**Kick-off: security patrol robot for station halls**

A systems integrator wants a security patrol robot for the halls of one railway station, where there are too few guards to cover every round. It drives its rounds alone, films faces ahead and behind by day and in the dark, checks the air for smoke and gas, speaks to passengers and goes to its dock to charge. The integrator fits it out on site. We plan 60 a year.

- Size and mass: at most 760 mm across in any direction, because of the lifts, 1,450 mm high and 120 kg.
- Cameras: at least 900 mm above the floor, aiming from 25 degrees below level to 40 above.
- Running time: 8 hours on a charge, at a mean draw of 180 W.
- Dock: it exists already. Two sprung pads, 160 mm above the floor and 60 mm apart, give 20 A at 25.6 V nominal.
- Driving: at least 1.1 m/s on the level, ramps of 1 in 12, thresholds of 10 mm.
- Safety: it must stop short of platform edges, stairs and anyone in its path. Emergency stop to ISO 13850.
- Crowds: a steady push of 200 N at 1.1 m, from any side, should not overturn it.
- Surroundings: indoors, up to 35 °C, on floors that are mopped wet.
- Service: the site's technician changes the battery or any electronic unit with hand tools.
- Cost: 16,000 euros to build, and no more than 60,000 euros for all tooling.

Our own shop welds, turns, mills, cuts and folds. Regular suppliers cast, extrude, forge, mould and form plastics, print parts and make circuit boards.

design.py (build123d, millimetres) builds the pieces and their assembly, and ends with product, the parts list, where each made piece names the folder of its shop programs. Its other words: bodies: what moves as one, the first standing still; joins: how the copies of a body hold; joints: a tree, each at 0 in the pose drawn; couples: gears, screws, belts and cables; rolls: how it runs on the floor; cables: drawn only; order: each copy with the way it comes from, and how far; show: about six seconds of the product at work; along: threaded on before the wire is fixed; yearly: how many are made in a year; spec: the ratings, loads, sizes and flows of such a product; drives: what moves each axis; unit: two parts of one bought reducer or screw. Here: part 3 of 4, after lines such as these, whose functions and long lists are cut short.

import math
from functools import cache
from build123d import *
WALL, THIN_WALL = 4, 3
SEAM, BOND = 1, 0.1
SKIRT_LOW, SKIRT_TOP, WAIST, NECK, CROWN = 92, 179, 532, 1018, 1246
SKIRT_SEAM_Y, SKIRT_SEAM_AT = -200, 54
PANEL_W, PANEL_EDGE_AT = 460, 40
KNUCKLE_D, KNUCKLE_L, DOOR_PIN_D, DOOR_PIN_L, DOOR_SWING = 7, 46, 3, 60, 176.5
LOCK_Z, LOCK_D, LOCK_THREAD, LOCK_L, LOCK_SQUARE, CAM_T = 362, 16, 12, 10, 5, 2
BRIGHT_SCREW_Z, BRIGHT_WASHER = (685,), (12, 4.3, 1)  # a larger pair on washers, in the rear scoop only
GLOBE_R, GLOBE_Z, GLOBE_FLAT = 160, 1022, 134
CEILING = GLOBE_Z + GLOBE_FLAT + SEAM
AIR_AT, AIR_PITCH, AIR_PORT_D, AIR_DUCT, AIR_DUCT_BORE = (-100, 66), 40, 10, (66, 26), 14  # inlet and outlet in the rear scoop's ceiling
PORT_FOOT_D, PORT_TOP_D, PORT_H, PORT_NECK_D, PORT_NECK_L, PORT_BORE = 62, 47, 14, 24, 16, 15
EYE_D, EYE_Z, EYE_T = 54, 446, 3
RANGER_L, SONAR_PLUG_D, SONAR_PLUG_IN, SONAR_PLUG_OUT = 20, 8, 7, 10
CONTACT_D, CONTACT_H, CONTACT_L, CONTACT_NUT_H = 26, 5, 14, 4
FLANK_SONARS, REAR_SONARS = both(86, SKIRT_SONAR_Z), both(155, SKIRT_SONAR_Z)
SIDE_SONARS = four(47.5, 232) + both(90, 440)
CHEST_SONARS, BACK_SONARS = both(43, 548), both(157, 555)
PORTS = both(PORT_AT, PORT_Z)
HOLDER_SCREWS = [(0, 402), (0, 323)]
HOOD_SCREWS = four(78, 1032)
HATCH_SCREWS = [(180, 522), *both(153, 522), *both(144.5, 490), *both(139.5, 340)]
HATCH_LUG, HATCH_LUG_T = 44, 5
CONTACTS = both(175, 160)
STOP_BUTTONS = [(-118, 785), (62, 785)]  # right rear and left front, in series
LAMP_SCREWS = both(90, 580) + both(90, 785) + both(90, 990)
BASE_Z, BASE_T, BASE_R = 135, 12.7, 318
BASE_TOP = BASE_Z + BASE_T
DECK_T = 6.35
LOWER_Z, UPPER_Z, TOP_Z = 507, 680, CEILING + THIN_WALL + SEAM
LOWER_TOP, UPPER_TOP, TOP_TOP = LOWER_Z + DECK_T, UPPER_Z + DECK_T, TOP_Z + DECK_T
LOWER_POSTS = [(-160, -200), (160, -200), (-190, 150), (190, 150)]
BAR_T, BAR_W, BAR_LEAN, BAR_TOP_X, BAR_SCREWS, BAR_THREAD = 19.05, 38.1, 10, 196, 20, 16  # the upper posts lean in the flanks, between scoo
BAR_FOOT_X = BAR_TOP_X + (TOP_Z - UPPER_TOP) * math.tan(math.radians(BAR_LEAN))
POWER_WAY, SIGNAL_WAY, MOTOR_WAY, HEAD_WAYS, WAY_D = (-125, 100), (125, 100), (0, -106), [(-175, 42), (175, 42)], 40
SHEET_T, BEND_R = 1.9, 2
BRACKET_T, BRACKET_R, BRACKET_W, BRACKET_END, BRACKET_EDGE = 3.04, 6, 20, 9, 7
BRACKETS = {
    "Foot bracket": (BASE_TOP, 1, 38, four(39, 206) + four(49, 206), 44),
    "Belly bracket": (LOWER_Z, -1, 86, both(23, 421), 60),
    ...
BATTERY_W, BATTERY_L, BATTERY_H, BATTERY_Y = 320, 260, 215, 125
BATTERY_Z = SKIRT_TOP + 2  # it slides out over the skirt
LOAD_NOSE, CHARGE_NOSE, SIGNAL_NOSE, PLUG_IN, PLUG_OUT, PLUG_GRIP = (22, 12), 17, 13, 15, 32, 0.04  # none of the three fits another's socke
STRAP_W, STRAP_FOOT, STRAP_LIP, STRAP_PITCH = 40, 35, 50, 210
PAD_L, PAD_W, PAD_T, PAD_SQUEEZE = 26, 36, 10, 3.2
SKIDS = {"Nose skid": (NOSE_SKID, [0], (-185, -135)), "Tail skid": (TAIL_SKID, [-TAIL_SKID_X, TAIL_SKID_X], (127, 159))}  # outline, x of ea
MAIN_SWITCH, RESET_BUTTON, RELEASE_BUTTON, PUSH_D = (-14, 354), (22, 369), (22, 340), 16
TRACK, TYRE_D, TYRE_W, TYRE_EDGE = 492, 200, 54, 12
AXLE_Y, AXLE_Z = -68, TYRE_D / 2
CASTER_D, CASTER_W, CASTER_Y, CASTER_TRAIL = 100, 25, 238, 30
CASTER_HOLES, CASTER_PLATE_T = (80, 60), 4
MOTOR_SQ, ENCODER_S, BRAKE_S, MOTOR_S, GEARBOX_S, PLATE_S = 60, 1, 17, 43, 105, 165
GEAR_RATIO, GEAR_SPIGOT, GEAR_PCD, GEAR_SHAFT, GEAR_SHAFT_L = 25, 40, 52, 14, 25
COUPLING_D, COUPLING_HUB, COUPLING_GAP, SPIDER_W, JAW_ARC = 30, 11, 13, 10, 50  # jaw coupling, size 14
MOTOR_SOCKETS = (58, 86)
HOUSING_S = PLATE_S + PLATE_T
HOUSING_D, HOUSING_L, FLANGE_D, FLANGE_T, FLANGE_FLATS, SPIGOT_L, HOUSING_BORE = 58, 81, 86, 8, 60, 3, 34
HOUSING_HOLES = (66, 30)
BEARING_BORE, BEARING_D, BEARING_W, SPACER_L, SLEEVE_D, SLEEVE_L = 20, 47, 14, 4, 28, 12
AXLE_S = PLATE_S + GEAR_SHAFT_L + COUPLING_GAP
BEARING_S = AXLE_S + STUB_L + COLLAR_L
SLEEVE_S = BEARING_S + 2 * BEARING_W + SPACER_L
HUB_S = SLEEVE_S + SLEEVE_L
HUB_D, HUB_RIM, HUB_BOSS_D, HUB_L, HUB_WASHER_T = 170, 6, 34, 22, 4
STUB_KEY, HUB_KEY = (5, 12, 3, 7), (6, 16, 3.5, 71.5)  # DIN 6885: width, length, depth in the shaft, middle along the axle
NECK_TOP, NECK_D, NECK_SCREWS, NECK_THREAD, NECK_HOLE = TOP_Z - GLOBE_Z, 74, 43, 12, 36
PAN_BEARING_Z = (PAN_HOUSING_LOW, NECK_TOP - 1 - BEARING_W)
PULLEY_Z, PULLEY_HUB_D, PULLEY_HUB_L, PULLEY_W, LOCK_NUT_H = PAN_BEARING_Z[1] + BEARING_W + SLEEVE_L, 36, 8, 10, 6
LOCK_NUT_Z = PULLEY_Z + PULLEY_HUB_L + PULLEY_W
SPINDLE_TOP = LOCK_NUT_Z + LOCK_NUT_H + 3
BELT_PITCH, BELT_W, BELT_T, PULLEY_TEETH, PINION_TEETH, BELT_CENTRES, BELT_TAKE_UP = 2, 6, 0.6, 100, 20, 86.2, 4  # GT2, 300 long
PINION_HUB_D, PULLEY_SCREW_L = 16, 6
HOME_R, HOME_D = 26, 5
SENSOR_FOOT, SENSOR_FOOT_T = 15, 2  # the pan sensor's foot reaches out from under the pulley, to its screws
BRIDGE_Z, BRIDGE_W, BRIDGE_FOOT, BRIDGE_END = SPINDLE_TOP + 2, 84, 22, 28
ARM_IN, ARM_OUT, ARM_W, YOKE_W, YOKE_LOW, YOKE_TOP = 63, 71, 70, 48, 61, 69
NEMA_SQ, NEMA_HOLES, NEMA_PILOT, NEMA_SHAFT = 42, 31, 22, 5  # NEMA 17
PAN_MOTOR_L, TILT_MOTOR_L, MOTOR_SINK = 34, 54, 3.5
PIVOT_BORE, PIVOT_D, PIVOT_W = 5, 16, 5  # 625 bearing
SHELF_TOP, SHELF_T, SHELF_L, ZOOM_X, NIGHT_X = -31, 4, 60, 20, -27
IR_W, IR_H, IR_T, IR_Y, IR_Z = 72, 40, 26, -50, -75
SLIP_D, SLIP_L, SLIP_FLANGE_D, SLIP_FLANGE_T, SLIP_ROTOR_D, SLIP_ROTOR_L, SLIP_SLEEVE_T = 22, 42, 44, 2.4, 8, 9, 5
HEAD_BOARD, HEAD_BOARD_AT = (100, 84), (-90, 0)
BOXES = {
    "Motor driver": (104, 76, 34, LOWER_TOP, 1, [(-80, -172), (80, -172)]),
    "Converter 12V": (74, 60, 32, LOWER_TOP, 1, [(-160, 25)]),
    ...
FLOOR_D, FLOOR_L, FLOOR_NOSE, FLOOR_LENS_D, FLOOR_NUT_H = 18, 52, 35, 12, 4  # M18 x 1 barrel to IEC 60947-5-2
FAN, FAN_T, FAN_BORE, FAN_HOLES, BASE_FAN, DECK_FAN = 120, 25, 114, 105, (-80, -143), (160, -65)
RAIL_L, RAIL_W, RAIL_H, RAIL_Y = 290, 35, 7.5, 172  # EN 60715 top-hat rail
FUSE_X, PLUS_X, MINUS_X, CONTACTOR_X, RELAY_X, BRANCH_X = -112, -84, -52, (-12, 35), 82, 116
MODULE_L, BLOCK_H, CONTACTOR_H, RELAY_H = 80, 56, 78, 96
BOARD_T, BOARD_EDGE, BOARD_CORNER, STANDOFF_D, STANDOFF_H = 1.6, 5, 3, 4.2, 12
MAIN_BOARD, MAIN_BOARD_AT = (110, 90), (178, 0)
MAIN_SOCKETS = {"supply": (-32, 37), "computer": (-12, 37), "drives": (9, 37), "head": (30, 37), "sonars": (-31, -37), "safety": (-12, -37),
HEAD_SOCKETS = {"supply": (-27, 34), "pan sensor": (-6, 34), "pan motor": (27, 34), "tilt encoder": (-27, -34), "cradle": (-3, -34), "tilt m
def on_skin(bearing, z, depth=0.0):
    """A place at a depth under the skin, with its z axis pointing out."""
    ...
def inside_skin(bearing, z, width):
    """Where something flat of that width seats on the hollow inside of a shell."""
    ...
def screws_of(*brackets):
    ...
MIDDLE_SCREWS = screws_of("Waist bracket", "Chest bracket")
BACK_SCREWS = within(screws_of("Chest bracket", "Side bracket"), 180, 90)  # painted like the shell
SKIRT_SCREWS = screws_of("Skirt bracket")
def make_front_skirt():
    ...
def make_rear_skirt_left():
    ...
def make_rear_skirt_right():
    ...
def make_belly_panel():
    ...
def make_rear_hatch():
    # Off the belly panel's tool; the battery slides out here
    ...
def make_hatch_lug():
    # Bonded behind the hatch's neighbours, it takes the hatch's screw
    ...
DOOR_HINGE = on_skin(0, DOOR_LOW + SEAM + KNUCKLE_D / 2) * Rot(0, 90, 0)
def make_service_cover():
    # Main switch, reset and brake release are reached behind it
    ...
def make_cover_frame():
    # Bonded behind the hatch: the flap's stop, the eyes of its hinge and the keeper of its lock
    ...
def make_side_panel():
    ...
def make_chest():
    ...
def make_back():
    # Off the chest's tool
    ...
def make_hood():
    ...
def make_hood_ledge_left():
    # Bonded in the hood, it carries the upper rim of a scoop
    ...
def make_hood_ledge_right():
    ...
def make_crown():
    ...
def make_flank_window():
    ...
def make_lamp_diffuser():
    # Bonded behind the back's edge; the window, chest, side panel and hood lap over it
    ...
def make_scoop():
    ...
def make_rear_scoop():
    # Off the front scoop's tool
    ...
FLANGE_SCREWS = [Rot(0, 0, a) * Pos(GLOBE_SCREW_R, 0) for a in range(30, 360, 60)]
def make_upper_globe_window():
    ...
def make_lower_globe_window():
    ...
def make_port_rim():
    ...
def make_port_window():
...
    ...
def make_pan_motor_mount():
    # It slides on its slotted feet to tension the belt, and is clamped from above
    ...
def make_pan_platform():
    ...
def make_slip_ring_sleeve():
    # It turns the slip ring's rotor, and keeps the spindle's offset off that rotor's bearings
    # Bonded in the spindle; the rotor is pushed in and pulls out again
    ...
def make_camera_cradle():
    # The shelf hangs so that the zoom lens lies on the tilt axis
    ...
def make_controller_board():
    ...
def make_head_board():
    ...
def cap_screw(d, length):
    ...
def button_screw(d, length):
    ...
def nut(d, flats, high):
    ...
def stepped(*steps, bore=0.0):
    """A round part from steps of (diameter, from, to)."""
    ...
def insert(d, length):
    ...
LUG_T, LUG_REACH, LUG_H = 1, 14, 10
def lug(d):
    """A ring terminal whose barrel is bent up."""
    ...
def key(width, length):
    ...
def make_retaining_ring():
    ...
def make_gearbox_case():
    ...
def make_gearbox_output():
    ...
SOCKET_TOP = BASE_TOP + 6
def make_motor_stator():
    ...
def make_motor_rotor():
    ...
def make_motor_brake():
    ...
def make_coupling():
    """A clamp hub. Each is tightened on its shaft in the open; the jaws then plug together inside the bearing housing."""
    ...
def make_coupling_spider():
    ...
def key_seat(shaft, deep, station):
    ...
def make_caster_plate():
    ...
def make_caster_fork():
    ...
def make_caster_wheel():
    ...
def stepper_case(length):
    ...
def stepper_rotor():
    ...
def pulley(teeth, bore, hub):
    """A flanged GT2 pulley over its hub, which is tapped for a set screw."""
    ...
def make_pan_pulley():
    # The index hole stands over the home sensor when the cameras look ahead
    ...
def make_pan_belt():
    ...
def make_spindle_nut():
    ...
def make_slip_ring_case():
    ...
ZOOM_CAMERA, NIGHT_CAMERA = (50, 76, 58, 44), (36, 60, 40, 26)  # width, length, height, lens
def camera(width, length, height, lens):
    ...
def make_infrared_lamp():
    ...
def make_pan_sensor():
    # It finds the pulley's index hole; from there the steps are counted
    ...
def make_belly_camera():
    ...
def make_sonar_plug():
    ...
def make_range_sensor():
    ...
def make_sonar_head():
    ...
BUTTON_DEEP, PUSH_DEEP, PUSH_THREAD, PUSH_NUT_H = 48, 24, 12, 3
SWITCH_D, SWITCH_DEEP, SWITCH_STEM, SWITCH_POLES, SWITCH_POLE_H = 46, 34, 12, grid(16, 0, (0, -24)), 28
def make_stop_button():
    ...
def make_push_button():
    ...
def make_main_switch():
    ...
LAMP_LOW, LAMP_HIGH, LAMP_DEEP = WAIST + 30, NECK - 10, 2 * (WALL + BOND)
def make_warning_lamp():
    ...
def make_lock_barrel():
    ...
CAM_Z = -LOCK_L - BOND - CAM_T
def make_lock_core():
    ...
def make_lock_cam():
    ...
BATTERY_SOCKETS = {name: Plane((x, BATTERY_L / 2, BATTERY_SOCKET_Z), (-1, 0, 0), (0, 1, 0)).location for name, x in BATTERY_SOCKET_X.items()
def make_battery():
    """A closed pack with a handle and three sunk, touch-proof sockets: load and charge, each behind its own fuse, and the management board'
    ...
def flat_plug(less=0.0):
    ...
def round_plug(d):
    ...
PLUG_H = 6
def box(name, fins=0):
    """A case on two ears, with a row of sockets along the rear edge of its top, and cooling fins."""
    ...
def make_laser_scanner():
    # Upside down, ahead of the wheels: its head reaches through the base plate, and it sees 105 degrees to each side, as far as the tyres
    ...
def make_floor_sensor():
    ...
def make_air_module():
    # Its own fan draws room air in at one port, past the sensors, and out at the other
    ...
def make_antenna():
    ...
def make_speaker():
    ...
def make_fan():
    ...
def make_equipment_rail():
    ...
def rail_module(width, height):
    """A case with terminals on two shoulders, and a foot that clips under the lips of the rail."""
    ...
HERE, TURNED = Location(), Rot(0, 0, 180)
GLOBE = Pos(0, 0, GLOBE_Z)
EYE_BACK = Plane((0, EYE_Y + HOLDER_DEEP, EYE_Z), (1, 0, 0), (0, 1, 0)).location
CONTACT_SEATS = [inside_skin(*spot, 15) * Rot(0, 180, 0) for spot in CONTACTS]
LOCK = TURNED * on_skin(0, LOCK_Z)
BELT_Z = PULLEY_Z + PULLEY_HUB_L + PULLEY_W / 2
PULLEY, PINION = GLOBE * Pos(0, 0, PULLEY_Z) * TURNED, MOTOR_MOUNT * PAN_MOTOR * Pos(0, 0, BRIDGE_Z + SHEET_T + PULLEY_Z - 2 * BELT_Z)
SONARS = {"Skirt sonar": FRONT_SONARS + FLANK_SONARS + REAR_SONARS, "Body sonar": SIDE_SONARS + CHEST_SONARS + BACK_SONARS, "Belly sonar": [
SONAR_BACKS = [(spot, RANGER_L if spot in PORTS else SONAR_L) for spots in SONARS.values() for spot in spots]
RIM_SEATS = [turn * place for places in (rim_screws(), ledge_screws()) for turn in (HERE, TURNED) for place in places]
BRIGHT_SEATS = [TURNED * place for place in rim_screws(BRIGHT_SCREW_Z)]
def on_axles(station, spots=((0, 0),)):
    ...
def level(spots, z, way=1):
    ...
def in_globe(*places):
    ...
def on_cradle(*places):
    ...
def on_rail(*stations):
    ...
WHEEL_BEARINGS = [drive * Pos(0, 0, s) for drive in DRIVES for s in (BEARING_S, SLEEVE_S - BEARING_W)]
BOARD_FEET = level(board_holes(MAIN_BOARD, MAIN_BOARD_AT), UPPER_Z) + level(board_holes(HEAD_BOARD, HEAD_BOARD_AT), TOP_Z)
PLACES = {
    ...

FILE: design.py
    **dict.fromkeys(("Gearbox case", "Gearbox output", "Motor stator", "Motor rotor", "Motor brake", "Motor encoder"), DRIVES),
    "Coupling": [drive * hub for drive in DRIVES for hub in (Pos(0, 0, AXLE_S - COUPLING_GAP - COUPLING_HUB), Pos(0, 0, AXLE_S + COUPLING_HUB) * Rot(0, 180, 0))],
    "Coupling spider": on_axles(AXLE_S - (COUPLING_GAP + SPIDER_W) / 2),
    "Drive plate": on_axles(PLATE_S),
    "Gearbox screw": on_axles(HOUSING_S - PLATE_SINK, GEARBOX_SCREWS),
    "Drive dowel": level(DRIVE_DOWELS, BASE_Z - DOWEL_DEEP),
    "Drive screw": level(DRIVE_SCREWS, BASE_TOP),
    "Bearing housing": on_axles(HOUSING_S),
    "Housing screw": on_axles(HOUSING_S + FLANGE_T, grid(*HOUSING_HOLES)),
    "Axle": on_axles(AXLE_S),
    "Coupling key": [drive * key_seat(GEAR_SHAFT, STUB_KEY[2], AXLE_S + STUB_KEY[3]) for drive in DRIVES],
    "Hub key": [drive * key_seat(BEARING_BORE, HUB_KEY[2], AXLE_S + HUB_KEY[3]) for drive in DRIVES],
    "Wheel bearing inner": WHEEL_BEARINGS,
    "Wheel bearing outer": WHEEL_BEARINGS,
    "Bearing spacer": on_axles(BEARING_S + BEARING_W),
    "Retaining ring": on_axles(HOUSING_S + CLIP_Z),
    "Seal sleeve": on_axles(SLEEVE_S),
    "Shaft seal": on_axles(HOUSING_S + HOUSING_L),
    "Wheel hub": [place * Rot(0, 0, 90) for place in on_axles(HUB_S)],
    "Tyre": on_axles(TRACK / 2),
    "Hub washer": on_axles(HUB_S + HUB_L),
    "Hub screw, thread lock": on_axles(HUB_S + HUB_L + HUB_WASHER_T),
    "Caster plate": [Pos(0, CASTER_Y)],
    "Caster fork": [Pos(0, CASTER_Y)],
    "Caster wheel": [Pos(0, CASTER_Y + CASTER_TRAIL, CASTER_D / 2) * Rot(0, 90, 0)],
    "Caster screw": level(CASTER_SCREWS, BASE_Z - CASTER_PLATE_T, -1),
    "Battery tray": TRAYS,
    "Tray screw": TRAY_SCREWS,
    "Battery": [Pos(0, BATTERY_Y, BATTERY_Z)],
    **{name: [Pos(0, BATTERY_Y, BATTERY_Z) * socket] for name, socket in BATTERY_SOCKETS.items()},
    "Battery strap": STRAPS,
    "Strap pad": [place * Pos(STRAP_LIP - PAD_L / 2, 0, STRAP_H - PAD_T) for place in STRAPS],
    "Strap screw": STRAP_SCREWS,
    **{name: box_places(name) for name in BOXES},
    "Fan": [Pos(*BASE_FAN, BASE_TOP), Pos(*DECK_FAN, LOWER_TOP)],
    "Fan screw": level(grid(FAN_HOLES, FAN_HOLES, BASE_FAN), BASE_TOP + FAN_T) + level(grid(FAN_HOLES, FAN_HOLES, DECK_FAN), LOWER_TOP + FAN_T),
    "Equipment rail": [Pos(0, RAIL_Y, LOWER_TOP)],
    "Fuse holder": on_rail(FUSE_X),
    "Branch fuse holder": on_rail(BRANCH_X),
    "Terminal block": on_rail(PLUS_X, MINUS_X),
    "Contactor": on_rail(*CONTACTOR_X),
    "Safety relay": on_rail(RELAY_X),
    "Standoff": BOARD_FEET,
    "Controller board": [Pos(*MAIN_BOARD_AT, UPPER_Z + STANDOFF_H)],
    "Head board": [Pos(*HEAD_BOARD_AT, TOP_Z + STANDOFF_H)],
    "Board screw": [foot * Pos(0, 0, STANDOFF_H + BOARD_T) for foot in BOARD_FEET],
    **dict.fromkeys(("Front skirt", "Rear skirt left", "Rear skirt right", "Belly panel", "Chest", "Hood", "Crown", "Scoop", "Camera holder"), [HERE]),
    **dict.fromkeys(("Side panel", "Flank window", "Lamp diffuser", "Warning lamp", "Hood ledge left", "Hood ledge right"), [HERE, TURNED]),
    **dict.fromkeys(("Back", "Rear scoop", "Rear hatch", "Service cover", "Cover frame"), [TURNED]),
    "Air duct": [Pos(*AIR_AT, CEILING + THIN_WALL)],
    "Cover pin": [TURNED * DOOR_HINGE * Pos(0, 0, -DOOR_PIN_L / 2)],
    **dict.fromkeys(("Lock barrel", "Lock core", "Lock cam"), [LOCK]),
    "Lock nut": [TURNED * inside_skin(0, LOCK_Z, 14 / math.cos(math.pi / 6)) * Rot(180, 0, 0)],
    "Lock screw": [LOCK * stand(0, 0, CAM_Z, -1)],
    "Shell screw": [on_skin(*spot) for spot in screws_of("Belly bracket", "Side bracket") + MIDDLE_SCREWS + SKIRT_SCREWS if spot not in BACK_SCREWS],
    "Back screw": [on_skin(*spot) for spot in BACK_SCREWS],
    "Hem screw": [on_skin(*spot) for spot in screws_of("Foot bracket")],
    "Cover screw": [on_skin(*spot) for spot in HATCH_SCREWS],
    **dict.fromkeys(("Hatch lug", "Cover insert"), [on_skin(*spot, WALL + BOND) for spot in HATCH_SCREWS]),
    "Hood screw": [on_skin(*spot) for spot in HOOD_SCREWS],
    "Hood insert": [on_skin(*spot, WALL + BOND) for spot in HOOD_SCREWS],
    "Lamp insert": [on_skin(*spot, WALL + BOND) for spot in LAMP_SCREWS],
    "Lamp screw": [inside_skin(*spot, 5.7) * stand(0, 0, -LAMP_DEEP, -1) for spot in LAMP_SCREWS],
    "Rim screw": [place * Pos(0, 0, THIN_WALL) for place in RIM_SEATS],
    "Rim insert": RIM_SEATS,
    "Scoop screw": [place * Pos(0, 0, THIN_WALL + BRIGHT_WASHER[2]) for place in BRIGHT_SEATS],
    "Scoop washer": [place * Pos(0, 0, THIN_WALL) for place in BRIGHT_SEATS],
    "Scoop insert": BRIGHT_SEATS,
    "Port rim": [on_skin(*spot) for spot in PORTS],
    "Port nut": [inside_skin(*spot, 30 / math.cos(math.pi / 6)) * Rot(180, 0, 0) for spot in PORTS],
    "Port window": [Pos(0, EYE_Y, EYE_Z) * Rot(90, 0, 0)],
    "Holder screw": [on_skin(*spot) for spot in HOLDER_SCREWS],
    "Holder insert": [on_skin(*spot, WALL + BOND) for spot in HOLDER_SCREWS],
    "Belly camera": [EYE_BACK],
    "Belly camera screw": [EYE_BACK * Pos(*spot, 2.5) for spot in grid(EYE_SCREWS, 0)],
    **{name: [on_skin(*spot) for spot in spots] for name, spots in SONARS.items()},
    "Sonar plug": [on_skin(*spot, depth) for spot, depth in SONAR_BACKS],
    "Charging contact": [on_skin(*spot) for spot in CONTACTS],
    "Contact nut": [seat * Pos(0, 0, z) for z in (0, CONTACT_NUT_H + LUG_T) for seat in CONTACT_SEATS],
    "Contact lug": [seat * Pos(0, 0, CONTACT_NUT_H) for seat in CONTACT_SEATS],
    "Stop button": [on_skin(*spot) for spot in STOP_BUTTONS],
    "Switch panel": [SWITCH_PANEL],
    "Switch panel screw": SWITCH_PANEL_SCREWS,
    "Brake release button": [on_panel(*RELEASE_BUTTON)],
    "Reset button": [on_panel(*RESET_BUTTON)],
    "Button nut": [on_panel(*spot, BRACKET_T) * Rot(180, 0, 0) for spot in (RELEASE_BUTTON, RESET_BUTTON)],
    "Main switch": [on_panel(*MAIN_SWITCH, BRACKET_T)],
    "Switch nut": [*[inside_skin(*spot, 27 / math.cos(math.pi / 6)) * Rot(180, 0, 0) for spot in STOP_BUTTONS], on_panel(*MAIN_SWITCH)],
    **dict.fromkeys(("Upper globe window", "Pan housing", "Pan spindle", "Pan platform"), [GLOBE]),
    "Lower globe window": in_globe(Rot(180, 0, 0)),
    "Flange screw": in_globe(*[place * Pos(0, 0, THIN_WALL) for place in FLANGE_SCREWS]),
    "Flange insert": in_globe(*FLANGE_SCREWS),
    "Bowl screw": in_globe(*level(BOWL_SCREWS, GLOBE_FLAT)),
    "Neck screw": level(grid(NECK_SCREWS, NECK_SCREWS), TOP_TOP),
    **dict.fromkeys(("Pan bearing inner", "Pan bearing outer"), in_globe(*[Pos(0, 0, z) for z in PAN_BEARING_Z])),
    "Spindle screw": in_globe(*level(SPINDLE_SCREWS, YOKE_LOW, -1)),
    "Pulley spacer": [PULLEY * Pos(0, 0, -SLEEVE_L)],
    "Pan pulley": [PULLEY],
    "Pan pinion": [PINION],
    "Pulley screw": [hub * Pos(0, shaft + PULLEY_SCREW_L, PULLEY_HUB_L / 2) * Rot(-90, 0, 0) for hub, shaft in ((PULLEY, HUB_SEAT_D / 2), (PINION, SHAFT_FLAT))],
    "Spindle nut": in_globe(Pos(0, 0, LOCK_NUT_Z)),

    "Pan belt": in_globe(Pos(0, 0, BELT_Z)),
    "Pan bridge": [BRIDGE],
    "Pan motor mount": [MOTOR_MOUNT],
    "Mount screw, thread lock": MOUNT_SCREWS,
    **dict.fromkeys(("Pan motor stator", "Pan motor rotor"), [MOTOR_MOUNT * PAN_MOTOR]),
    "Pan motor screw": [MOTOR_MOUNT * PAN_MOTOR * place for place in level(grid(NEMA_HOLES, NEMA_HOLES), SHEET_T)],
    "Pan sensor": [Pos(0, HOME_R, TOP_TOP)],
    "Pan sensor screw": level(PAN_SENSOR_SCREWS, TOP_TOP + SENSOR_FOOT_T),
    **dict.fromkeys(("Slip ring case", "Slip ring rotor"), [BRIDGE * SLIP_SEAT]),
    "Slip ring sleeve": in_globe(Pos(0, 0, SPINDLE_TOP - SLIP_SLEEVE_T)),
    "Slip ring screw": [BRIDGE * SLIP_SEAT * place for place in level(SLIP_RING_SCREWS, SLIP_FLANGE_T)],
    "Camera cradle": on_cradle(HERE),
    **dict.fromkeys(("Tilt bearing inner", "Tilt bearing outer", "Tilt insert"), on_cradle(TILT_SEAT)),
    "Tilt screw": on_cradle(TILT_SEAT * Pos(0, 0, PIVOT_W)),
    **dict.fromkeys(("Tilt motor stator", "Tilt motor rotor"), on_cradle(TILT_MOTOR)),
    "Stepper screw": on_cradle(*[TILT_MOTOR * place for place in level(grid(NEMA_HOLES, NEMA_HOLES), ARM_OUT - ARM_IN - MOTOR_SINK)]),
    **dict.fromkeys(("Set screw", "Cradle insert"), on_cradle(CRADLE_SET_SCREW)),
    "Zoom camera": on_cradle(Pos(ZOOM_X, 0, SHELF_TOP)),
    "Night camera": on_cradle(Pos(NIGHT_X, 0, SHELF_TOP)),
    "Camera screw": on_cradle(*[stand(x, y, SHELF_TOP - SHELF_T, -1) for x in (ZOOM_X, NIGHT_X) for _, y in CAMERA_HOLES]),
    "Infrared lamp": in_globe(IR_SEAT),
    "Infrared lamp screw": in_globe(*[IR_SEAT * place for place in level(IR_HOLES, -SHELF_T, -1)]),
}


def copies(name, piece):
    return [place * piece for place in PLACES[name]]


# ======== Harness


def lead(d, colour, *corners, body="frame"):
    """A cable along straight runs, with a bend of a little over three diameters at each corner."""
    points = [Vector(p) for p in corners]
    ways = [(b - a).normalized() for a, b in zip(points, points[1:])]
    through = [(points[0], ways[0])]
    for corner, before, after in zip(points[1:], ways, ways[1:]):
        reach = 3.4 * d * math.tan(math.radians(before.get_angle(after)) / 2)
        through += [(corner - before * reach, before), (corner + after * reach, after)]
    through.append((points[-1], ways[-1]))
    return {"d": d, "finish": f"{colour} rubber", "through": [[body, list(p), list(way)] for p, way in through]}


def across(z, *spots):
    """A level run over these places."""
    return [(Vector(p).X, Vector(p).Y, z) for p in spots]


def bridge(d, colour, start, z, end, way=None, z_end=None):
    """A cable between two upright sockets: across at one height, or through a deck and across at another."""
    middle = across(z, start, way) + across(z_end, way, end) if way else across(z, start, end)
    return lead(d, colour, start, *middle, end)


def lane(way, k):
    """One of eight places in a ring round the middle of a grommet."""
    return Vector(way) + Vector(12, 0).rotate(Axis.Z, 45 * k)


def at(name, *point, copy=1):
    return (PLACES[name][copy - 1] * Pos(*point)).position


def plug(name, x=0, copy=1):
    _, width, height = BOXES[name][:3]
    return at(name, x, width / 2 - 8, height + PLUG_H, copy=copy)


def terminal(x, side, height=BLOCK_H):
    return Vector(x, RAIL_Y + side * (MODULE_L / 2 - 10), LOWER_TOP + RAIL_H + height)


def main_socket(name, x=0):
    return at("Controller board", MAIN_SOCKETS[name][0] + x, MAIN_SOCKETS[name][1], BOARD_T)


def head_socket(name, x=0):
    return at("Head board", HEAD_SOCKETS[name][0] + x, HEAD_SOCKETS[name][1], BOARD_T)


def tail(spot, depth, further, x=0):
    """The back of a fitting in the skin, and a point further in."""
    return [(on_skin(*spot, d) * Pos(x, 0)).position for d in (depth, depth + further)]


# Heights at which cables cross: slack behind the belly, over the battery, the lower deck, the upper deck, the top deck, the air module and the slip ring
LOOP_RUN, BASE_RUN, LOWER_RUN, UPPER_RUN, TOP_RUN, AIR_RUN, CROWN_RUN = 240, 415, 632, 738, 1197, 1215, 1259
RISERS = {-1: (-85, 70), 1: (85, 70)}  # through the upper deck's window
DECK_WAYS, AISLE_X, AISLE_Y = {-1: POWER_WAY, 1: SIGNAL_WAY}, 222, -140


def flank(side, k):
    """The way up behind an upper post, from the upper deck to a grommet of the top deck."""
    x, y = HEAD_WAYS[1][0] + 3, HEAD_WAYS[1][1] + 7 * k
    return [(side * (BAR_FOOT_X - 6), y, UPPER_RUN + 5 * k + 5), (side * (x + 30), y, TOP_Z - 45), (side * x, y, TOP_Z - 15)]


def sonar_lead(spot, depth):
    """It hangs in a loop under the hub, so that a shell can be drawn off far enough to pull its plugs."""
    bearing, z = spot
    side, k = (1 if bearing > 0 else -1), sorted(s for s, _ in SONAR_BACKS).index(spot)
    hub, low = plug("Sonar hub", 8 * k - 76), LOOP_RUN + 3.5 * k
    run = tail(spot, depth + SONAR_PLUG_OUT, 14)
    if z > LOWER_Z:
        way = lane(MOTOR_WAY, 6 + side) if spot in CHEST_SONARS else lane(DECK_WAYS[side], 2 - side)
        return lead(3, "grey", *run, *across(z + 50, run[-1], *[(side * (RAIL_L / 2 + 5), RAIL_Y + MODULE_L / 2)] * (spot in BACK_SONARS), way), *across(BASE_RUN + 40, way, hub), hub)
    if spot in PORTS:
        run.append(tail(spot, depth + SONAR_PLUG_OUT, 14, -side * 45)[1])
    if spot in REAR_SONARS:
        run.append(Vector(side * AISLE_X, BATTERY_Y + BATTERY_L / 3, z + 8))  # under the battery's way out
    aisle = [(side * AISLE_X, LOWER_POSTS[2][1])] * (abs(bearing) > 100) + [(side * AISLE_X, AISLE_Y), (hub.X, AISLE_Y)] * (abs(bearing) > PANEL_EDGE_AT)
    return lead(3, "grey", *run, *across(low + 25 * (spot in SIDE_SONARS), run[-1], *aisle, hub), hub)


def battery_lead(name, x, out):
    return [at(name, x, 0, PLUG_OUT + more) for more in (0, out)]


def power_leads():
    first, second = CONTACTOR_X
    leads = [
        bridge(5, "red", terminal(PLUS_X - 6, -1), LOWER_RUN - 10, terminal(first, -1, CONTACTOR_H)),
        bridge(5, "red", terminal(first, 1, CONTACTOR_H), LOWER_RUN - 10, terminal(second, 1, CONTACTOR_H)),
        bridge(5, "red", terminal(PLUS_X + 8, -1), LOWER_RUN + 36, terminal(BRANCH_X, -1)),
        bridge(5, "green", terminal(MINUS_X, 1), LOWER_RUN - 30, at("Bonding lug", 0, LUG_REACH, LUG_H)),
    ]
    switched, live = (at("Main switch", x, SWITCH_POLE_H, z) for x, z in SWITCH_POLES)
    plus, minus, way, end = battery_lead("Battery plug", -5, 20), battery_lead("Battery plug", 5, 20), lane(POWER_WAY, 7), terminal(MINUS_X - 9, -1)
    leads += [
        lead(5, "red", *plus, *across(BASE_RUN - 8, plus[-1], (plus[-1].X, live.Y), live), live),
        bridge(5, "red", switched, BASE_RUN, terminal(FUSE_X, -1), lane(POWER_WAY, 6), LOWER_RUN - 30),
        bridge(5, "red", terminal(FUSE_X - 2, 1), LOWER_RUN - 20, terminal(PLUS_X + 8, 1)),
        lead(5, "black", *minus, *across(BASE_RUN + 6, minus[-1], way), *across(LOWER_RUN - 30, way, end), end),
    ]
    for k, x, colour in ((1, -5, "black"), (2, 5, "red")):
        leads.append(lead(4, colour, *(at("Contact lug", 0, LUG_REACH, LUG_H + more, copy=k) for more in (0, 16)), *battery_lead("Charge plug", x, 16)[::-1]))
    for k, side in ((1, -1), (2, 1)):
        leads += [
            bridge(5, "red", terminal(second + 8 * side, -1, CONTACTOR_H), LOWER_RUN + 24, plug("Motor driver", 40 * side, k)),
            bridge(5, "black", terminal(MINUS_X + 4 + 4 * side, -1), LOWER_RUN + 30, plug("Motor driver", 30 * side, k)),
            bridge(7, "orange", (side * MOTOR_SOCKETS[1], AXLE_Y, SOCKET_TOP), BASE_RUN - 40, plug("Motor driver", 12 * side, k), lane(MOTOR_WAY, 2 - 2 * side), LOWER_RUN - 30),
            bridge(5, "grey", (side * MOTOR_SOCKETS[0], AXLE_Y + 3, SOCKET_TOP), BASE_RUN - 60, plug("Motor driver", -8 * side, k), lane(MOTOR_WAY, 2 - side), LOWER_RUN - 18),
        ]
    leads.append(bridge(3, "red", terminal(BRANCH_X, 1), LOWER_RUN + 2, plug("Motor driver", 22, 2)))
    for x, colour, side in ((BRANCH_X, "red", -1), (MINUS_X, "black", 1)):
        leads += [
            bridge(3, colour, terminal(x - 4, 1), LOWER_RUN + 4 + 2 * side, plug("Converter 12V", 24 + 4 * side)),
            bridge(3, colour, terminal(x + 4, 1), LOWER_RUN + 20 + 2 * side, plug("Converter 5V", -14 + 5 * side)),
            bridge(3, colour, terminal(x + 7, 1), LOWER_RUN + 12 + 2 * side, terminal(RELAY_X - 16 + 2 * side, 1, RELAY_H)),
            bridge(3, colour, plug("Release battery", 36 + 4 * side), BASE_RUN + 8, terminal(x - 7, 1), lane(DECK_WAYS[-side], 2), LOWER_RUN - 3),
        ]
    leads += [bridge(4, "red", plug("Converter 12V", -28 + 10 * k), LOWER_RUN - 40 + 6 * k, to) for k, to in enumerate((plug("Amplifier", -20), plug("Computer", 66)))]
    return leads + [bridge(4, "red", plug("Converter 12V", -8 + 10 * k), LOWER_RUN - 24 + 6 * k, to, lane(RISERS[side], 5), UPPER_RUN) for k, (side, to) in enumerate(((-1, plug("Router", 18)), (1, main_socket("supply"))))]


def stop_leads():
    relay = lambda x, side=-1: terminal(RELAY_X + x, side, RELAY_H)
    leads = [bridge(3, "yellow", relay(-19 + 4 * k), LOWER_RUN + 5 * k, terminal(x - 17, -1, CONTACTOR_H)) for k, x in enumerate(reversed(CONTACTOR_X))]
    leads += [
        bridge(4, "yellow", relay(-9), LOWER_RUN + 12, plug("Motor driver", 1, 2)),
        bridge(4, "yellow", plug("Motor driver", -17, 2), LOWER_RUN - 52, plug("Motor driver", 28, 1)),
        bridge(3, "yellow", relay(7), LOWER_RUN + 6, main_socket("safety"), lane(RISERS[1], 1), UPPER_RUN - 16),
        bridge(4, "yellow", plug("Laser scanner", 20), BASE_RUN + 2, relay(18), lane(SIGNAL_WAY, 6), LOWER_RUN),
        bridge(3, "yellow", plug("Slope sensor"), LOWER_RUN + 14, relay(19, 1)),
        bridge(3, "yellow", plug("Sonar hub", 76), BASE_RUN + 34, relay(12), lane(MOTOR_WAY, 2), LOWER_RUN + 16),
        bridge(3, "black", plug("Release battery", -30), LOOP_RUN - 30, (-MOTOR_SOCKETS[0], AXLE_Y - 4, SOCKET_TOP)),
        bridge(3, "black", plug("Release battery", -20), LOOP_RUN - 30, (MOTOR_SOCKETS[0], AXLE_Y - 4, SOCKET_TOP)),
    ]
    ends = [tail(spot, BUTTON_DEEP, 16, x) for spot, x in zip(STOP_BUTTONS, (6, -6))]
    leads.append(lead(4, "yellow", *ends[0], *reversed(ends[1])))  # it puts the two buttons in series
    (start, bend), way = tail(STOP_BUTTONS[0], BUTTON_DEEP, 16), lane(RISERS[-1], 3)
    leads.append(lead(4, "yellow", start, bend, *across(UPPER_RUN + 8, bend, way), *across(LOWER_RUN + 18, way, relay(-3)), relay(-3)))
    start, bend, way = at("Reset button", 0, 0, -PUSH_DEEP), at("Reset button", 0, 0, -PUSH_DEEP - 12), lane(POWER_WAY, 4)
    leads.append(lead(3, "yellow", start, bend, *across(BASE_RUN + 50, bend, way), *across(LOWER_RUN + 22, way, relay(2)), relay(2)))
    start, bend, beside_reset = (at("Brake release button", *p) for p in ((0, 0, -PUSH_DEEP), (0, 0, -PUSH_DEEP - 12), (-16, 24, -PUSH_DEEP - 12)))
    leads.append(lead(3, "black", start, bend, beside_reset, *across(BASE_RUN + 14, beside_reset, plug("Release battery")), plug("Release battery")))
    for k, (way, x) in enumerate(((SIGNAL_WAY, 12), (POWER_WAY, 5), (lane(POWER_WAY, 0), -2), (lane(POWER_WAY, 1), -8)), 1):
        (start, bend), end = (at("Floor sensor", 0, 0, FLOOR_NOSE - FLOOR_L - more, copy=k) for more in (0, 14)), relay(x, 1)
        run = [start, bend] + across(bend.Z - 4, GLANDS[start.X > 0]) * (start.Z < BASE_Z)
        leads.append(lead(4, "yellow", *run, *across(BASE_RUN + 15 + 5 * k, run[-1], way), *across(LOWER_RUN + 3 + 5 * k, way, end), end))
    return leads


def signal_leads():
    eye, fan_corner = at("Belly camera", 0, 0, 10), (52, 38, FAN_T)
    leads = [
        bridge(4, "blue", plug("Computer", -60), UPPER_RUN - 8, main_socket("computer")),
        bridge(4, "blue", plug("Computer", 46), UPPER_RUN + 5, plug("Router", 30)),
        bridge(5, "blue", plug("Laser scanner", -10), BASE_RUN - 50, plug("Computer", -30), MOTOR_WAY, LOWER_RUN - 10),
        lead(4, "blue", eye, eye + Vector(0, 20), *across(BASE_RUN - 70, eye + Vector(0, 20), lane(MOTOR_WAY, 6)), *across(LOWER_RUN - 4, lane(MOTOR_WAY, 6), plug("Computer", 16)), plug("Computer", 16)),
        bridge(4, "violet", plug("Inertial unit", 8), LOWER_RUN - 24, main_socket("drives"), lane(RISERS[1], 6), UPPER_RUN - 12),
        bridge(4, "violet", plug("Inertial unit", -8), LOWER_RUN - 60, plug("Motor driver", -21, 1)),
        bridge(4, "violet", plug("Motor driver", -40, 2), LOWER_RUN - 60, plug("Motor driver", 40, 1)),
        bridge(3, "red", plug("Sonar hub", 84), BASE_RUN + 46, plug("Converter 5V", 16), lane(SIGNAL_WAY, 7), LOWER_RUN - 60),
        bridge(3, "black", at("Fan", *fan_corner, copy=2), LOWER_RUN - 50, main_socket("fans", 2), lane(RISERS[1], 7), UPPER_RUN - 20),
        bridge(3, "white", plug("Computer", 56), LOWER_RUN - 46, plug("Amplifier", 20)),
    ]
    for k, (colour, start, end) in enumerate((("violet", plug("Sonar hub", -84), main_socket("sonars")), ("black", at("Fan", *fan_corner), main_socket("fans", -2)))):
        way, riser = lane(SIGNAL_WAY, 4 + k), lane(RISERS[1], 2 - 2 * k)
        leads.append(lead(3, colour, start, *across(BASE_RUN + 30 + 4 * k, start, way), *across(LOWER_RUN - 30, way, riser), *across(UPPER_RUN - 4 - 20 * k, riser, end), end))
    for k, side in ((1, -1), (2, 1)):
        socket, up = main_socket("lamps", 2 * side), flank(side, 0)
        start, bend = tail((85 * side, UPPER_RUN + 20), LAMP_DEEP + WALL, 30)
        antenna, router = at("Antenna", 0, 0, BOXES["Antenna"][2], copy=k), plug("Router", 5 * side - 10)
        leads += [
            bridge(3, "white", at("Speaker", 0, 0, BOXES["Speaker"][2], copy=k), BASE_RUN + 26, plug("Amplifier", 5 * side), lane(DECK_WAYS[side], 5 * (side < 0)), LOWER_RUN - 54),
            lead(3, "black", router, *across(up[0][2], router), *up, *across(TOP_RUN, up[-1], antenna), antenna),
            lead(3, "white", start, *across(bend.Z, bend, socket), socket),
        ]
    start, up, end = plug("Computer", 26), flank(-1, -1), plug("Microphone")
    leads.append(lead(3, "white", start, *across(up[0][2], start), *up, *across(TOP_RUN + 3, up[-1], end), end))
    start, up, end = plug("Computer", 36), flank(-1, 1), plug("Air module", 24)
    leads.append(lead(3, "white", start, *across(up[0][2], start), *up, *across(TOP_RUN - 8, up[-1]), *across(AIR_RUN, end - Vector(30, 0), end), end))
    run, way, end = battery_lead("Signal plug", 0, 16), lane(SIGNAL_WAY, 3), plug("Computer", -10)
    leads.append(lead(4, "violet", *run, *across(BASE_RUN, run[-1], way), *across(LOWER_RUN - 38, way, end), end))
    return leads + [sonar_lead(*back) for back in SONAR_BACKS]


def head_leads():
    globe = lambda *p: (GLOBE * Pos(*p)).position
    ring = [at("Slip ring case", *spot, SLIP_L) for spot in polar(6, range(90, 450, 72))]
    motor, sensor = at("Pan motor stator", -NEMA_SQ / 2, 0, -PAN_MOTOR_L / 2), at("Pan sensor", 0, 3.5, 7)
    past = (HEAD_BOARD_AT[0] + HEAD_BOARD[0] / 2 + 5, sensor.Y + 8)
    leads = [
        lead(2.5, "black", head_socket("pan motor"), *across(motor.Z, head_socket("pan motor"), (motor.X, head_socket("pan motor").Y), motor)),
        lead(2, "grey", *across(sensor.Z, sensor, (0, past[1]), past), *across(TOP_RUN, past, head_socket("pan sensor")), head_socket("pan sensor")),
        *[bridge(2.5, "black", head_socket(name), CROWN_RUN - 4, to) for name, to in zip(("tilt encoder", "cradle", "tilt motor"), ring[2:])],
    ]
    start, up, end = main_socket("head"), flank(1, 1), head_socket("supply")
    leads.append(lead(4, "violet", start, *across(up[0][2], start), *up, *across(TOP_RUN, up[-1]), *across(AIR_RUN, (BELT_CENTRES + BRIDGE_END, BRIDGE_W * 0.7), (-2 * BRIDGE_END, BRIDGE_W * 0.7), end), end))
    start, up = plug("Computer", -48), flank(1, -1)
    leads.append(lead(4, "blue", start, *across(up[0][2], start, (BAR_TOP_X + 30, up[0][1])), *up, *across(TOP_RUN - 10, up[-1]), *across(CROWN_RUN, (BELT_CENTRES, up[0][1]), ring[0]), ring[0]))
    # From the slip ring's rotor down the hollow spindle
    down = lambda k, z: [globe(*polar(2.7, [60 * k])[0], height) for height in (BRIDGE_Z + SHEET_T - SLIP_ROTOR_L, z)]
    for k, station in ((0, 16), (1, TILT_MOTOR_L - 8)):
        end = at("Tilt motor stator", -NEMA_SQ / 2, -8 * k, -station)
        leads.append(lead(2.5, "black", *down(k, end.Z - GLOBE_Z), (end.X, YOKE_W / 3, end.Z), end, body="pan"))
    for k, colour in ((4, "red"), (5, "black")):
        run = down(k, IR_Z)
        leads.append(lead(2, colour, *run, (run[-1].X, IR_Y, run[-1].Z), body="pan"))
    for k, name, size in ((2, "Zoom camera", ZOOM_CAMERA), (3, "Night camera", NIGHT_CAMERA)):
        # It hangs slack between the platform and the camera's back
        end = at(name, -12, size[1] / 2, 6)
        loop = lead(2.5, "blue", *down(k, YOKE_LOW - 12), *[globe(end.X, YOKE_W, z) for z in (YOKE_LOW - 12, -10)], body="pan")
        loop["through"] += [["tilt", list(end + Vector(0, y)), [0, -1, 0]] for y in (6, 0)]
        leads.append(loop)
    return leads


if __name__ == "__main__":
    assembly = Compound(children=[
        *copies("Base plate", make_base_plate()),  # Base plate
        *copies("Lower deck", make_lower_deck()),  # Lower deck
        *copies("Upper deck", make_upper_deck()),  # Upper deck
        *copies("Top deck", make_top_deck()),  # Top deck
        *copies("Lower post", make_lower_post()),  # Lower post
        *copies("Middle post", make_middle_post()),  # Middle post
        *copies("Upper post", make_upper_post()),  # Upper post
        *copies("Upper post screw", cap_screw(6, 20)),  # Upper post screw
        *copies("Post foot screw", cap_screw(8, 25)),  # Post foot screw
        *copies("Post head screw", cap_screw(8, 20)),  # Post head screw
        *copies("Foot bracket", make_foot_bracket()),  # Foot bracket
        *copies("Belly bracket", make_belly_bracket()),  # Belly bracket
        *copies("Side bracket", make_side_bracket()),  # Side bracket
        *copies("Waist bracket", make_waist_bracket()),  # Waist bracket
        *copies("Chest bracket", make_chest_bracket()),  # Chest bracket
        *copies("Skirt bracket", make_skirt_bracket()),  # Skirt bracket
        *copies("Clinch nut", stepped((5.4, -0.9, 0), (7.9, 0, 2), bore=4)),  # Clinch nut
        *copies("Deck screw", cap_screw(4, 8)),  # Deck screw
        *copies("Rail screw", cap_screw(4, 6)),  # Rail screw
        *copies("Bonding screw", cap_screw(4, 6)),  # Bonding screw
        *copies("Bonding lug", lug(4)),  # Bonding lug
        *copies("Grommet", stepped((WAY_D + 8, -3, 0), (WAY_D, 0, DECK_T), (WAY_D + 8, DECK_T, DECK_T + 3), bore=WAY_D - 5)),  # Grommet
        *copies("Cable gland", stepped((12, -8, 0), (16.8, 0, 22), bore=6)),  # Cable gland
        *copies("Nose skid", make_nose_skid()),  # Nose skid
        *copies("Tail skid", make_tail_skid()),  # Tail skid
        *copies("Skid screw", cap_screw(8, 30)),  # Skid screw
        *copies("Gearbox case", make_gearbox_case()),  # Gearbox case
        *copies("Gearbox output", make_gearbox_output()),  # Gearbox output
        *copies("Motor stator", make_motor_stator()),  # Motor stator
        *copies("Motor rotor", make_motor_rotor()),  # Motor rotor
        *copies("Motor brake", make_motor_brake()),  # Motor brake
        *copies("Motor encoder", stepped((48, ENCODER_S, BRAKE_S), bore=8.4)),  # Motor encoder
        *copies("Coupling", make_coupling()),  # Coupling
        *copies("Coupling spider", make_coupling_spider()),  # Coupling spider
        *copies("Drive plate", make_drive_plate()),  # Drive plate
        *copies("Gearbox screw", cap_screw(5, 20)),  # Gearbox screw
        *copies("Drive dowel", stepped((6, 0, 16))),  # Drive dowel
        *copies("Drive screw", cap_screw(8, 25)),  # Drive screw
        *copies("Bearing housing", make_bearing_housing()),  # Bearing housing
        *copies("Housing screw", cap_screw(6, 20)),  # Housing screw
        *copies("Axle", make_axle()),  # Axle
        *copies("Coupling key", key(*STUB_KEY[:2])),  # Coupling key
        *copies("Hub key", key(*HUB_KEY[:2])),  # Hub key
        *copies("Wheel bearing inner", tube(28.6, BEARING_BORE, BEARING_W)),  # Wheel bearing inner
        *copies("Wheel bearing outer", tube(BEARING_D, 28.7, BEARING_W)),  # Wheel bearing outer
        *copies("Bearing spacer", make_bearing_spacer()),  # Bearing spacer
        *copies("Retaining ring", make_retaining_ring()),  # Retaining ring
        *copies("Seal sleeve", make_seal_sleeve()),  # Seal sleeve
        *copies("Shaft seal", stepped((BEARING_D, -7, 0), bore=SLEEVE_D)),  # Shaft seal
        *copies("Wheel hub", make_wheel_hub()),  # Wheel hub
        *copies("Tyre", make_tyre()),  # Tyre
        *copies("Hub washer", tube(30, 8.4, HUB_WASHER_T)),  # Hub washer
        *copies("Hub screw, thread lock", button_screw(8, 20)),  # Hub screw, thread lock
        *copies("Caster plate", make_caster_plate()),  # Caster plate
        *copies("Caster fork", make_caster_fork()),  # Caster fork
        *copies("Caster wheel", make_caster_wheel()),  # Caster wheel
        *copies("Caster screw", cap_screw(8, 12)),  # Caster screw
        *copies("Battery tray", make_battery_tray()),  # Battery tray
        *copies("Tray screw", cap_screw(6, 12)),  # Tray screw
        *copies("Battery", make_battery()),  # Battery
        *copies("Battery plug", flat_plug()),  # Battery plug
        *copies("Charge plug", round_plug(CHARGE_NOSE)),  # Charge plug
        *copies("Signal plug", round_plug(SIGNAL_NOSE)),  # Signal plug
        *copies("Battery strap", make_battery_strap()),  # Battery strap
        *copies("Strap pad", make_strap_pad()),  # Strap pad
        *copies("Strap screw", cap_screw(6, 12)),  # Strap screw
        *copies("Motor driver", box("Motor driver", fins=10)),  # Motor driver
        *copies("Converter 12V", box("Converter 12V", fins=7)),  # Converter 12V
        *copies("Converter 5V", box("Converter 5V", fins=6)),  # Converter 5V
        *copies("Amplifier", box("Amplifier", fins=6)),  # Amplifier
        *copies("Inertial unit", box("Inertial unit")),  # Inertial unit
        *copies("Slope sensor", box("Slope sensor")),  # Slope sensor
        *copies("Sonar hub", box("Sonar hub")),  # Sonar hub
        *copies("Computer", box("Computer", fins=14)),  # Computer
        *copies("Router", box("Router")),  # Router
        *copies("Air module", make_air_module()),  # Air module
        *copies("Air duct", make_air_duct()),  # Air duct
        *copies("Antenna", make_antenna()),  # Antenna
        *copies("Microphone", box("Microphone")),  # Microphone
        *copies("Laser scanner", make_laser_scanner()),  # Laser scanner
        *copies("Floor sensor", make_floor_sensor()),  # Floor sensor
        *copies("Sensor bracket", make_sensor_bracket()),  # Sensor bracket
        *copies("Sensor nut", nut(FLOOR_D, 24, FLOOR_NUT_H)),  # Sensor nut
        *copies("Release battery", box("Release battery")),  # Release battery
        *copies("Speaker", make_speaker()),  # Speaker
        *copies("Fan", make_fan()),  # Fan
        *copies("Fan screw", cap_screw(4, 30)),  # Fan screw
        *copies("Equipment rail", make_equipment_rail()),  # Equipment rail
        *copies("Fuse holder", rail_module(18, BLOCK_H)),  # Fuse holder
        *copies("Branch fuse holder", rail_module(18, BLOCK_H)),  # Branch fuse holder
        *copies("Terminal block", rail_module(28, BLOCK_H)),  # Terminal block
        *copies("Contactor", rail_module(45, CONTACTOR_H)),  # Contactor
        *copies("Safety relay", rail_module(45, RELAY_H)),  # Safety relay
        *copies("Standoff", tube(STANDOFF_D, 3, STANDOFF_H)),  # Standoff
        *copies("Controller board", make_controller_board()),  # Controller board
        *copies("Board screw", cap_screw(3, 8)),  # Board screw
        *copies("Front skirt", make_front_skirt()),  # Front skirt
        *copies("Rear skirt left", make_rear_skirt_left()),  # Rear skirt left
        *copies("Rear skirt right", make_rear_skirt_right()),  # Rear skirt right
        *copies("Belly panel", make_belly_panel()),  # Belly panel
        *copies("Chest", make_chest()),  # Chest
        *copies("Back", make_back()),  # Back
        *copies("Hood", make_hood()),  # Hood
        *copies("Crown", make_crown()),  # Crown
        *copies("Scoop", make_scoop()),  # Scoop
        *copies("Rear scoop", make_rear_scoop()),  # Rear scoop
        *copies("Camera holder", make_camera_holder()),  # Camera holder
        *copies("Side panel", make_side_panel()),  # Side panel
        *copies("Flank window", make_flank_window()),  # Flank window
        *copies("Lamp diffuser", make_lamp_diffuser()),  # Lamp diffuser
        *copies("Warning lamp", make_warning_lamp()),  # Warning lamp
        *copies("Lamp insert", insert(3, 4)),  # Lamp insert
        *copies("Lamp screw", button_screw(3, 8)),  # Lamp screw
        *copies("Rear hatch", make_rear_hatch()),  # Rear hatch
        *copies("Hood ledge left", make_hood_ledge_left()),  # Hood ledge left
        *copies("Hood ledge right", make_hood_ledge_right()),  # Hood ledge right
        *copies("Shell screw", button_screw(4, 10)),  # Shell screw
        *copies("Back screw", button_screw(4, 10)),  # Back screw
        *copies("Hem screw", button_screw(4, 10)),  # Hem screw
        *copies("Service cover", make_service_cover()),  # Service cover
        *copies("Cover frame", make_cover_frame()),  # Cover frame
        *copies("Cover pin", stepped((DOOR_PIN_D, 0, DOOR_PIN_L))),  # Cover pin
        *copies("Lock barrel", make_lock_barrel()),  # Lock barrel
        *copies("Lock core", make_lock_core()),  # Lock core
        *copies("Lock cam", make_lock_cam()),  # Lock cam
        *copies("Lock nut", nut(LOCK_THREAD, 14, 3)),  # Lock nut
        *copies("Lock screw", button_screw(4, 5)),  # Lock screw
        *copies("Hatch lug", make_hatch_lug()),  # Hatch lug
        *copies("Cover screw", button_screw(3, 8)),  # Cover screw
        *copies("Cover insert", insert(3, 4)),  # Cover insert
        *copies("Hood screw", button_screw(4, 8)),  # Hood screw
        *copies("Hood insert", insert(4, 4)),  # Hood insert
        *copies("Rim screw", button_screw(3, 8)),  # Rim screw
        *copies("Rim insert", insert(3, 4)),  # Rim insert
        *copies("Scoop screw", button_screw(4, 8)),  # Scoop screw
        *copies("Scoop washer", tube(*BRIGHT_WASHER)),  # Scoop washer
        *copies("Scoop insert", insert(4, 4)),  # Scoop insert
        *copies("Port rim", make_port_rim()),  # Port rim
        *copies("Range sensor", make_range_sensor()),  # Range sensor
        *copies("Port nut", nut(PORT_NECK_D, 30, 6)),  # Port nut
        *copies("Port window", make_port_window()),  # Port window
        *copies("Holder screw", button_screw(4, 12)),  # Holder screw
        *copies("Holder insert", insert(4, 8)),  # Holder insert
        *copies("Belly camera", make_belly_camera()),  # Belly camera
        *copies("Belly camera screw", button_screw(2.9, 9.5)),  # Belly camera screw
        *copies("Skirt sonar", make_sonar_head()),  # Skirt sonar
        *copies("Body sonar", make_sonar_head()),  # Body sonar
        *copies("Belly sonar", make_sonar_head()),  # Belly sonar
        *copies("Sonar plug", make_sonar_plug()),  # Sonar plug
        *copies("Charging contact", make_charging_contact()),  # Charging contact
        *copies("Contact nut", nut(8, 13, CONTACT_NUT_H)),  # Contact nut
        *copies("Contact lug", lug(8)),  # Contact lug
        *copies("Stop button", make_stop_button()),  # Stop button
        *copies("Brake release button", make_push_button()),  # Brake release button
        *copies("Reset button", make_push_button()),  # Reset button
        *copies("Main switch", make_main_switch()),  # Main switch
        *copies("Switch nut", nut(22, 27, 5)),  # Switch nut
        *copies("Button nut", nut(PUSH_D, 19, PUSH_NUT_H)),  # Button nut
        *copies("Switch panel", make_switch_panel()),  # Switch panel
        *copies("Switch panel screw", cap_screw(4, 8)),  # Switch panel screw
        *copies("Upper globe window", make_upper_globe_window()),  # Upper globe window
        *copies("Pan platform", make_pan_platform()),  # Pan platform
        *copies("Camera cradle", make_camera_cradle()),  # Camera cradle
        *copies("Slip ring case", make_slip_ring_case()),  # Slip ring case
        *copies("Slip ring rotor", stepped((SLIP_ROTOR_D, -SLIP_ROTOR_L, SLIP_L - 3.1))),  # Slip ring rotor
        *copies("Lower globe window", make_lower_globe_window()),  # Lower globe window
        *copies("Flange screw", cap_screw(2, 6)),  # Flange screw
        *copies("Flange insert", insert(2, 3)),  # Flange insert
        *copies("Bowl screw", button_screw(4, 12)),  # Bowl screw
        *copies("Neck screw", cap_screw(5, 16)),  # Neck screw
        *copies("Pan housing", make_pan_housing()),  # Pan housing
        *copies("Pan spindle", make_pan_spindle()),  # Pan spindle
        *copies("Pan bearing inner", tube(28.6, BEARING_BORE, BEARING_W)),  # Pan bearing inner
        *copies("Pan bearing outer", tube(BEARING_D, 28.7, BEARING_W)),  # Pan bearing outer
        *copies("Spindle screw", cap_screw(4, 12)),  # Spindle screw
        *copies("Slip ring sleeve", make_slip_ring_sleeve()),  # Slip ring sleeve
        *copies("Slip ring screw", cap_screw(3, 5)),  # Slip ring screw
        *copies("Pulley spacer", make_seal_sleeve()),  # Pulley spacer
        *copies("Pan pulley", make_pan_pulley()),  # Pan pulley
        *copies("Pan pinion", pulley(PINION_TEETH, NEMA_SHAFT, PINION_HUB_D)),  # Pan pinion
        *copies("Pulley screw", stepped((3, -PULLEY_SCREW_L, 0))),  # Pulley screw
        *copies("Spindle nut", make_spindle_nut()),  # Spindle nut
        *copies("Pan belt", make_pan_belt()),  # Pan belt
        *copies("Pan bridge", make_pan_bridge()),  # Pan bridge
        *copies("Pan motor mount", make_pan_motor_mount()),  # Pan motor mount
        *copies("Mount screw, thread lock", cap_screw(4, 8)),  # Mount screw, thread lock
        *copies("Tilt bearing inner", tube(8.5, PIVOT_BORE, PIVOT_W)),  # Tilt bearing inner
        *copies("Tilt bearing outer", tube(PIVOT_D, 8.6, PIVOT_W)),  # Tilt bearing outer
        *copies("Tilt insert", insert(5, 10)),  # Tilt insert
        *copies("Tilt screw", cap_screw(5, 16)),  # Tilt screw
        *copies("Pan motor stator", stepper_case(PAN_MOTOR_L)),  # Pan motor stator
        *copies("Pan motor rotor", stepper_rotor()),  # Pan motor rotor
        *copies("Tilt motor stator", stepper_case(TILT_MOTOR_L)),  # Tilt motor stator
        *copies("Tilt motor rotor", stepper_rotor()),  # Tilt motor rotor
        *copies("Stepper screw", cap_screw(3, 8)),  # Stepper screw
        *copies("Pan motor screw", cap_screw(3, 5)),  # Pan motor screw
        *copies("Set screw", stepped((3, -SET_SCREW_L, 0))),  # Set screw
        *copies("Cradle insert", insert(3, 4)),  # Cradle insert
        *copies("Pan sensor", make_pan_sensor()),  # Pan sensor
        *copies("Pan sensor screw", button_screw(3, 8)),  # Pan sensor screw
        *copies("Head board", make_head_board()),  # Head board
        *copies("Zoom camera", camera(*ZOOM_CAMERA)),  # Zoom camera
        *copies("Night camera", camera(*NIGHT_CAMERA)),  # Night camera
        *copies("Infrared lamp", make_infrared_lamp()),  # Infrared lamp
        *copies("Infrared lamp screw", cap_screw(3, 8)),  # Infrared lamp screw
        *copies("Camera screw", cap_screw(3, 8)),  # Camera screw
    ])


# ======== The product


def named(piece, *numbers):
    """The names of these copies of a piece, or of all."""
    return [f"{piece}-{k}" for k in numbers or range(1, len(PLACES[piece]) + 1)]


def every(*pieces):
    return [name for piece in pieces for name in named(piece)]


def of_drive(side, *pieces):
    """The copies that belong to the first or the second drive."""
    return [name for piece in pieces for k, name in enumerate(named(piece)) if 2 * k // len(PLACES[piece]) == side - 1]


def place_of(copy):
    piece, _, number = copy.rpartition("-")
    return PLACES[piece][int(number) - 1]

def near(z, *pieces, reach=100):
    return [name for name in every(*pieces) if abs(place_of(name).position.Z - z) < reach]


def put(names, way=None, travel=40, sign=1):
    """Steps that bring copies in from one way, or each along its own axis."""
    steps = {}
    for name in names:
        steps.setdefault(way or tuple(round(sign * v, 5) + 0 for v in Plane(place_of(name)).z_dir), []).append(name)
    return [{"put": some, "from": list(axis), "travel": travel} for axis, some in steps.items()]


def round_corner(names, travel, *moves):
    """Steps for copies that come in by several moves, the last along their own axis."""
    return [{"put": [name], "path": [list(Plane(place_of(name)).z_dir * travel), *map(list, moves)]} for name in names]


def group(name, *steps):
    return [{"group": name, "steps": [step for some in steps for step in some]}]


ABOVE, BELOW, AHEAD, BEHIND = (0, 0, 1), (0, 0, -1), (0, -1, 0), (0, 1, 0)
GEARMOTOR = ("Gearbox case", "Gearbox output", "Motor stator", "Motor rotor", "Motor brake", "Motor encoder")
RAIL_MODULES = ("Fuse holder", "Branch fuse holder", "Terminal block", "Contactor", "Safety relay")
BRACKET_NUTS = dict(zip(every(*BRACKETS), named("Clinch nut")))


def shell_at(copy):
    """The shell that a fitting in the skin belongs to; a hatch lug is bonded to the hatch's neighbour."""
    x, y, z = place_of(copy).position
    if z < SKIRT_TOP:
        return "Front skirt-1" if y < SKIRT_SEAM_Y else "Rear skirt left-1" if x > 0 else "Rear skirt right-1"
    if z > NECK:
        return f"Hood ledge {'left' if x * y < 0 else 'right'}-{1 + (y > 0)}"
    if z > WAIST - HATCH_LUG / 2:
        return "Chest-1" if y < 0 else "Back-1"
    return "Belly panel-1" if y < -abs(x) else f"Side panel-{1 + (x < 0)}"


def fittings(shell):
    """A shell gets its sensors, plugs, lugs and inserts on the bench."""
    mine = lambda *pieces: [name for name in every(*pieces) if shell_at(name) == shell]
    return put([shell]) + put(mine("Port rim")) + put(mine("Port nut", *SONARS, "Rim insert", "Scoop insert")) + put(mine("Sonar plug", "Hatch lug"), travel=20, sign=-1) + put(mine("Cover insert"), travel=20)


def hang(name, way, travel, *steps):
    return group(name, *steps) + put([f"@{name}"], way, travel)


def drive_steps(side):
    out, back = ((1, 0, 0), (-1, 0, 0)) if side == 1 else ((-1, 0, 0), (1, 0, 0))
    mine = lambda *pieces: of_drive(side, *pieces)
    first, second = zip(mine("Wheel bearing inner"), mine("Wheel bearing outer"))
    gearbox_hub, axle_hub = mine("Coupling")
    return [
        *group(f"spindle {side}", put(mine("Axle")), put(first, out, 70), put(mine("Bearing spacer"), out, 60), put(second, out, 50), put(mine("Coupling key")), put([axle_hub], back),
               put(mine("Bearing housing"), back, 90), put(mine("Retaining ring"), out), put(mine("Seal sleeve"), out), put(mine("Shaft seal"), out)),
        *group(f"wheel {side}", put(mine("Wheel hub")), [{"put": mine("Tyre"), "in_place": "poured"}]),  # pressed and cured on the hub
        *hang(f"drive {side}", BELOW, 80, put(mine("Drive plate")), put(mine(*GEARMOTOR), back), put(mine("Gearbox screw")), put([gearbox_hub], out), put(mine("Coupling spider"), out),
              put([f"@spindle {side}"], out), put(mine("Housing screw"), out, 100), put(mine("Hub key")),
              put([f"@wheel {side}"], out, 80), put(mine("Hub washer")), put(mine("Hub screw, thread lock")), put(named("Drive dowel", 3 - side, 5 - side))),
        *put(named("Drive screw", 3 - side, 5 - side)),
    ]


def bracket_steps(*kinds):
    steps = []
    for kind in kinds:
        for name in named(kind):
            steps += hang(name.lower(), (0, 0, BRACKETS[kind][1]), 40, put([name]), put([BRACKET_NUTS[name]], travel=6))
    return steps


def strap_steps(numbers, **way):
    steps = [step for k in numbers for step in group(f"strap {k}", put([f"Battery strap-{k}"]), put([f"Strap pad-{k}"], BELOW)) + [{"put": [f"@strap {k}"], **way}]]
    return steps + put([f"Strap screw-{2 * k - j}" for k in numbers for j in (0, 1)])


def rear_skirt_steps(k, side, way):
    return hang(f"rear skirt {side}", way, 350, fittings(f"Rear skirt {side}-1"), *[put([name]) for name in (f"Charging contact-{k}", f"Contact nut-{k}", f"Contact lug-{k}", f"Contact nut-{k + 2}")])


SIDES = {1: "left", 2: "right"}
ORDER = [
    *put(every("Base plate")), *drive_steps(1), *drive_steps(2),
    *put(every("Caster plate", "Caster fork", "Caster wheel"), BELOW), *put(every("Caster screw"), travel=15), *put(every(*SKIDS), BELOW), *put(every("Skid screw")),
    *bracket_steps("Foot bracket", "Skirt bracket"), *put(near(BASE_Z, *BOXES, "Fan", "Cable gland", "Battery tray", "Sensor bracket"), travel=80), *put(near(BASE_Z, "Deck screw", "Fan screw", "Tray screw")),
    *put(every("Floor sensor")), *put(every("Sensor nut")[::2]), *put(named("Sensor nut", 2, 4), travel=16), *round_corner(named("Sensor nut", 6, 8), 16, (0, -60, -130)),
    *strap_steps((1, 2), path=[[0, 0, 40]]), *put(every("Lower post")), *put(near(BASE_Z, "Post foot screw")),
    *hang("lower storey", ABOVE, 110, put(every("Lower deck")), put(near(LOWER_Z, "Grommet")), bracket_steps("Belly bracket", "Side bracket", "Waist bracket"), put(near(LOWER_Z, *BOXES, "Fan", "Equipment rail", "Bonding lug")),
          put(near(LOWER_Z, "Deck screw", "Fan screw", "Rail screw", "Bonding screw")), put(every(*RAIL_MODULES)), put(every("Middle post")), put(near(LOWER_Z, "Post foot screw"))),
    *put(near(LOWER_Z, "Post head screw")),
    *hang("upper storey", ABOVE, 40, put(every("Upper deck")), put(near(UPPER_Z, "Standoff")), bracket_steps("Chest bracket"), put(near(UPPER_Z, *BOXES, "Controller board")),
          put(near(UPPER_Z, "Deck screw", "Board screw")), put(every("Upper post"), ABOVE), put(near(UPPER_Z, "Upper post screw"))),
    *put(near(UPPER_Z, "Post head screw")),
    *group("cradle", put(every("Camera cradle")), put(every("Tilt insert", "Cradle insert"))),
    *group("pan spindle", put(every("Pan spindle")), put(["Pan bearing inner-1", "Pan bearing outer-1"], ABOVE, 110)),
    *group("camera unit", put(every("Pan platform")), put(every("Tilt bearing inner", "Tilt bearing outer"), sign=-1), put(["@pan spindle"], ABOVE), put(every("Spindle screw")),
           put(["@cradle"], AHEAD, 120), put(every("Tilt screw")), put(every("Tilt motor stator", "Tilt motor rotor"), sign=-1), put(every("Stepper screw"), travel=15), put(every("Set screw")),
           put(every("Zoom camera", "Night camera"), AHEAD, 100), put(every("Camera screw"), travel=15), put(every("Infrared lamp")), put(every("Infrared lamp screw"))),
    *group("neck", put(every("Pan housing")), put(["Pan bearing inner-2", "Pan bearing outer-2"]), put(every("Upper globe window"), ABOVE, 150), put(every("Bowl screw"))),
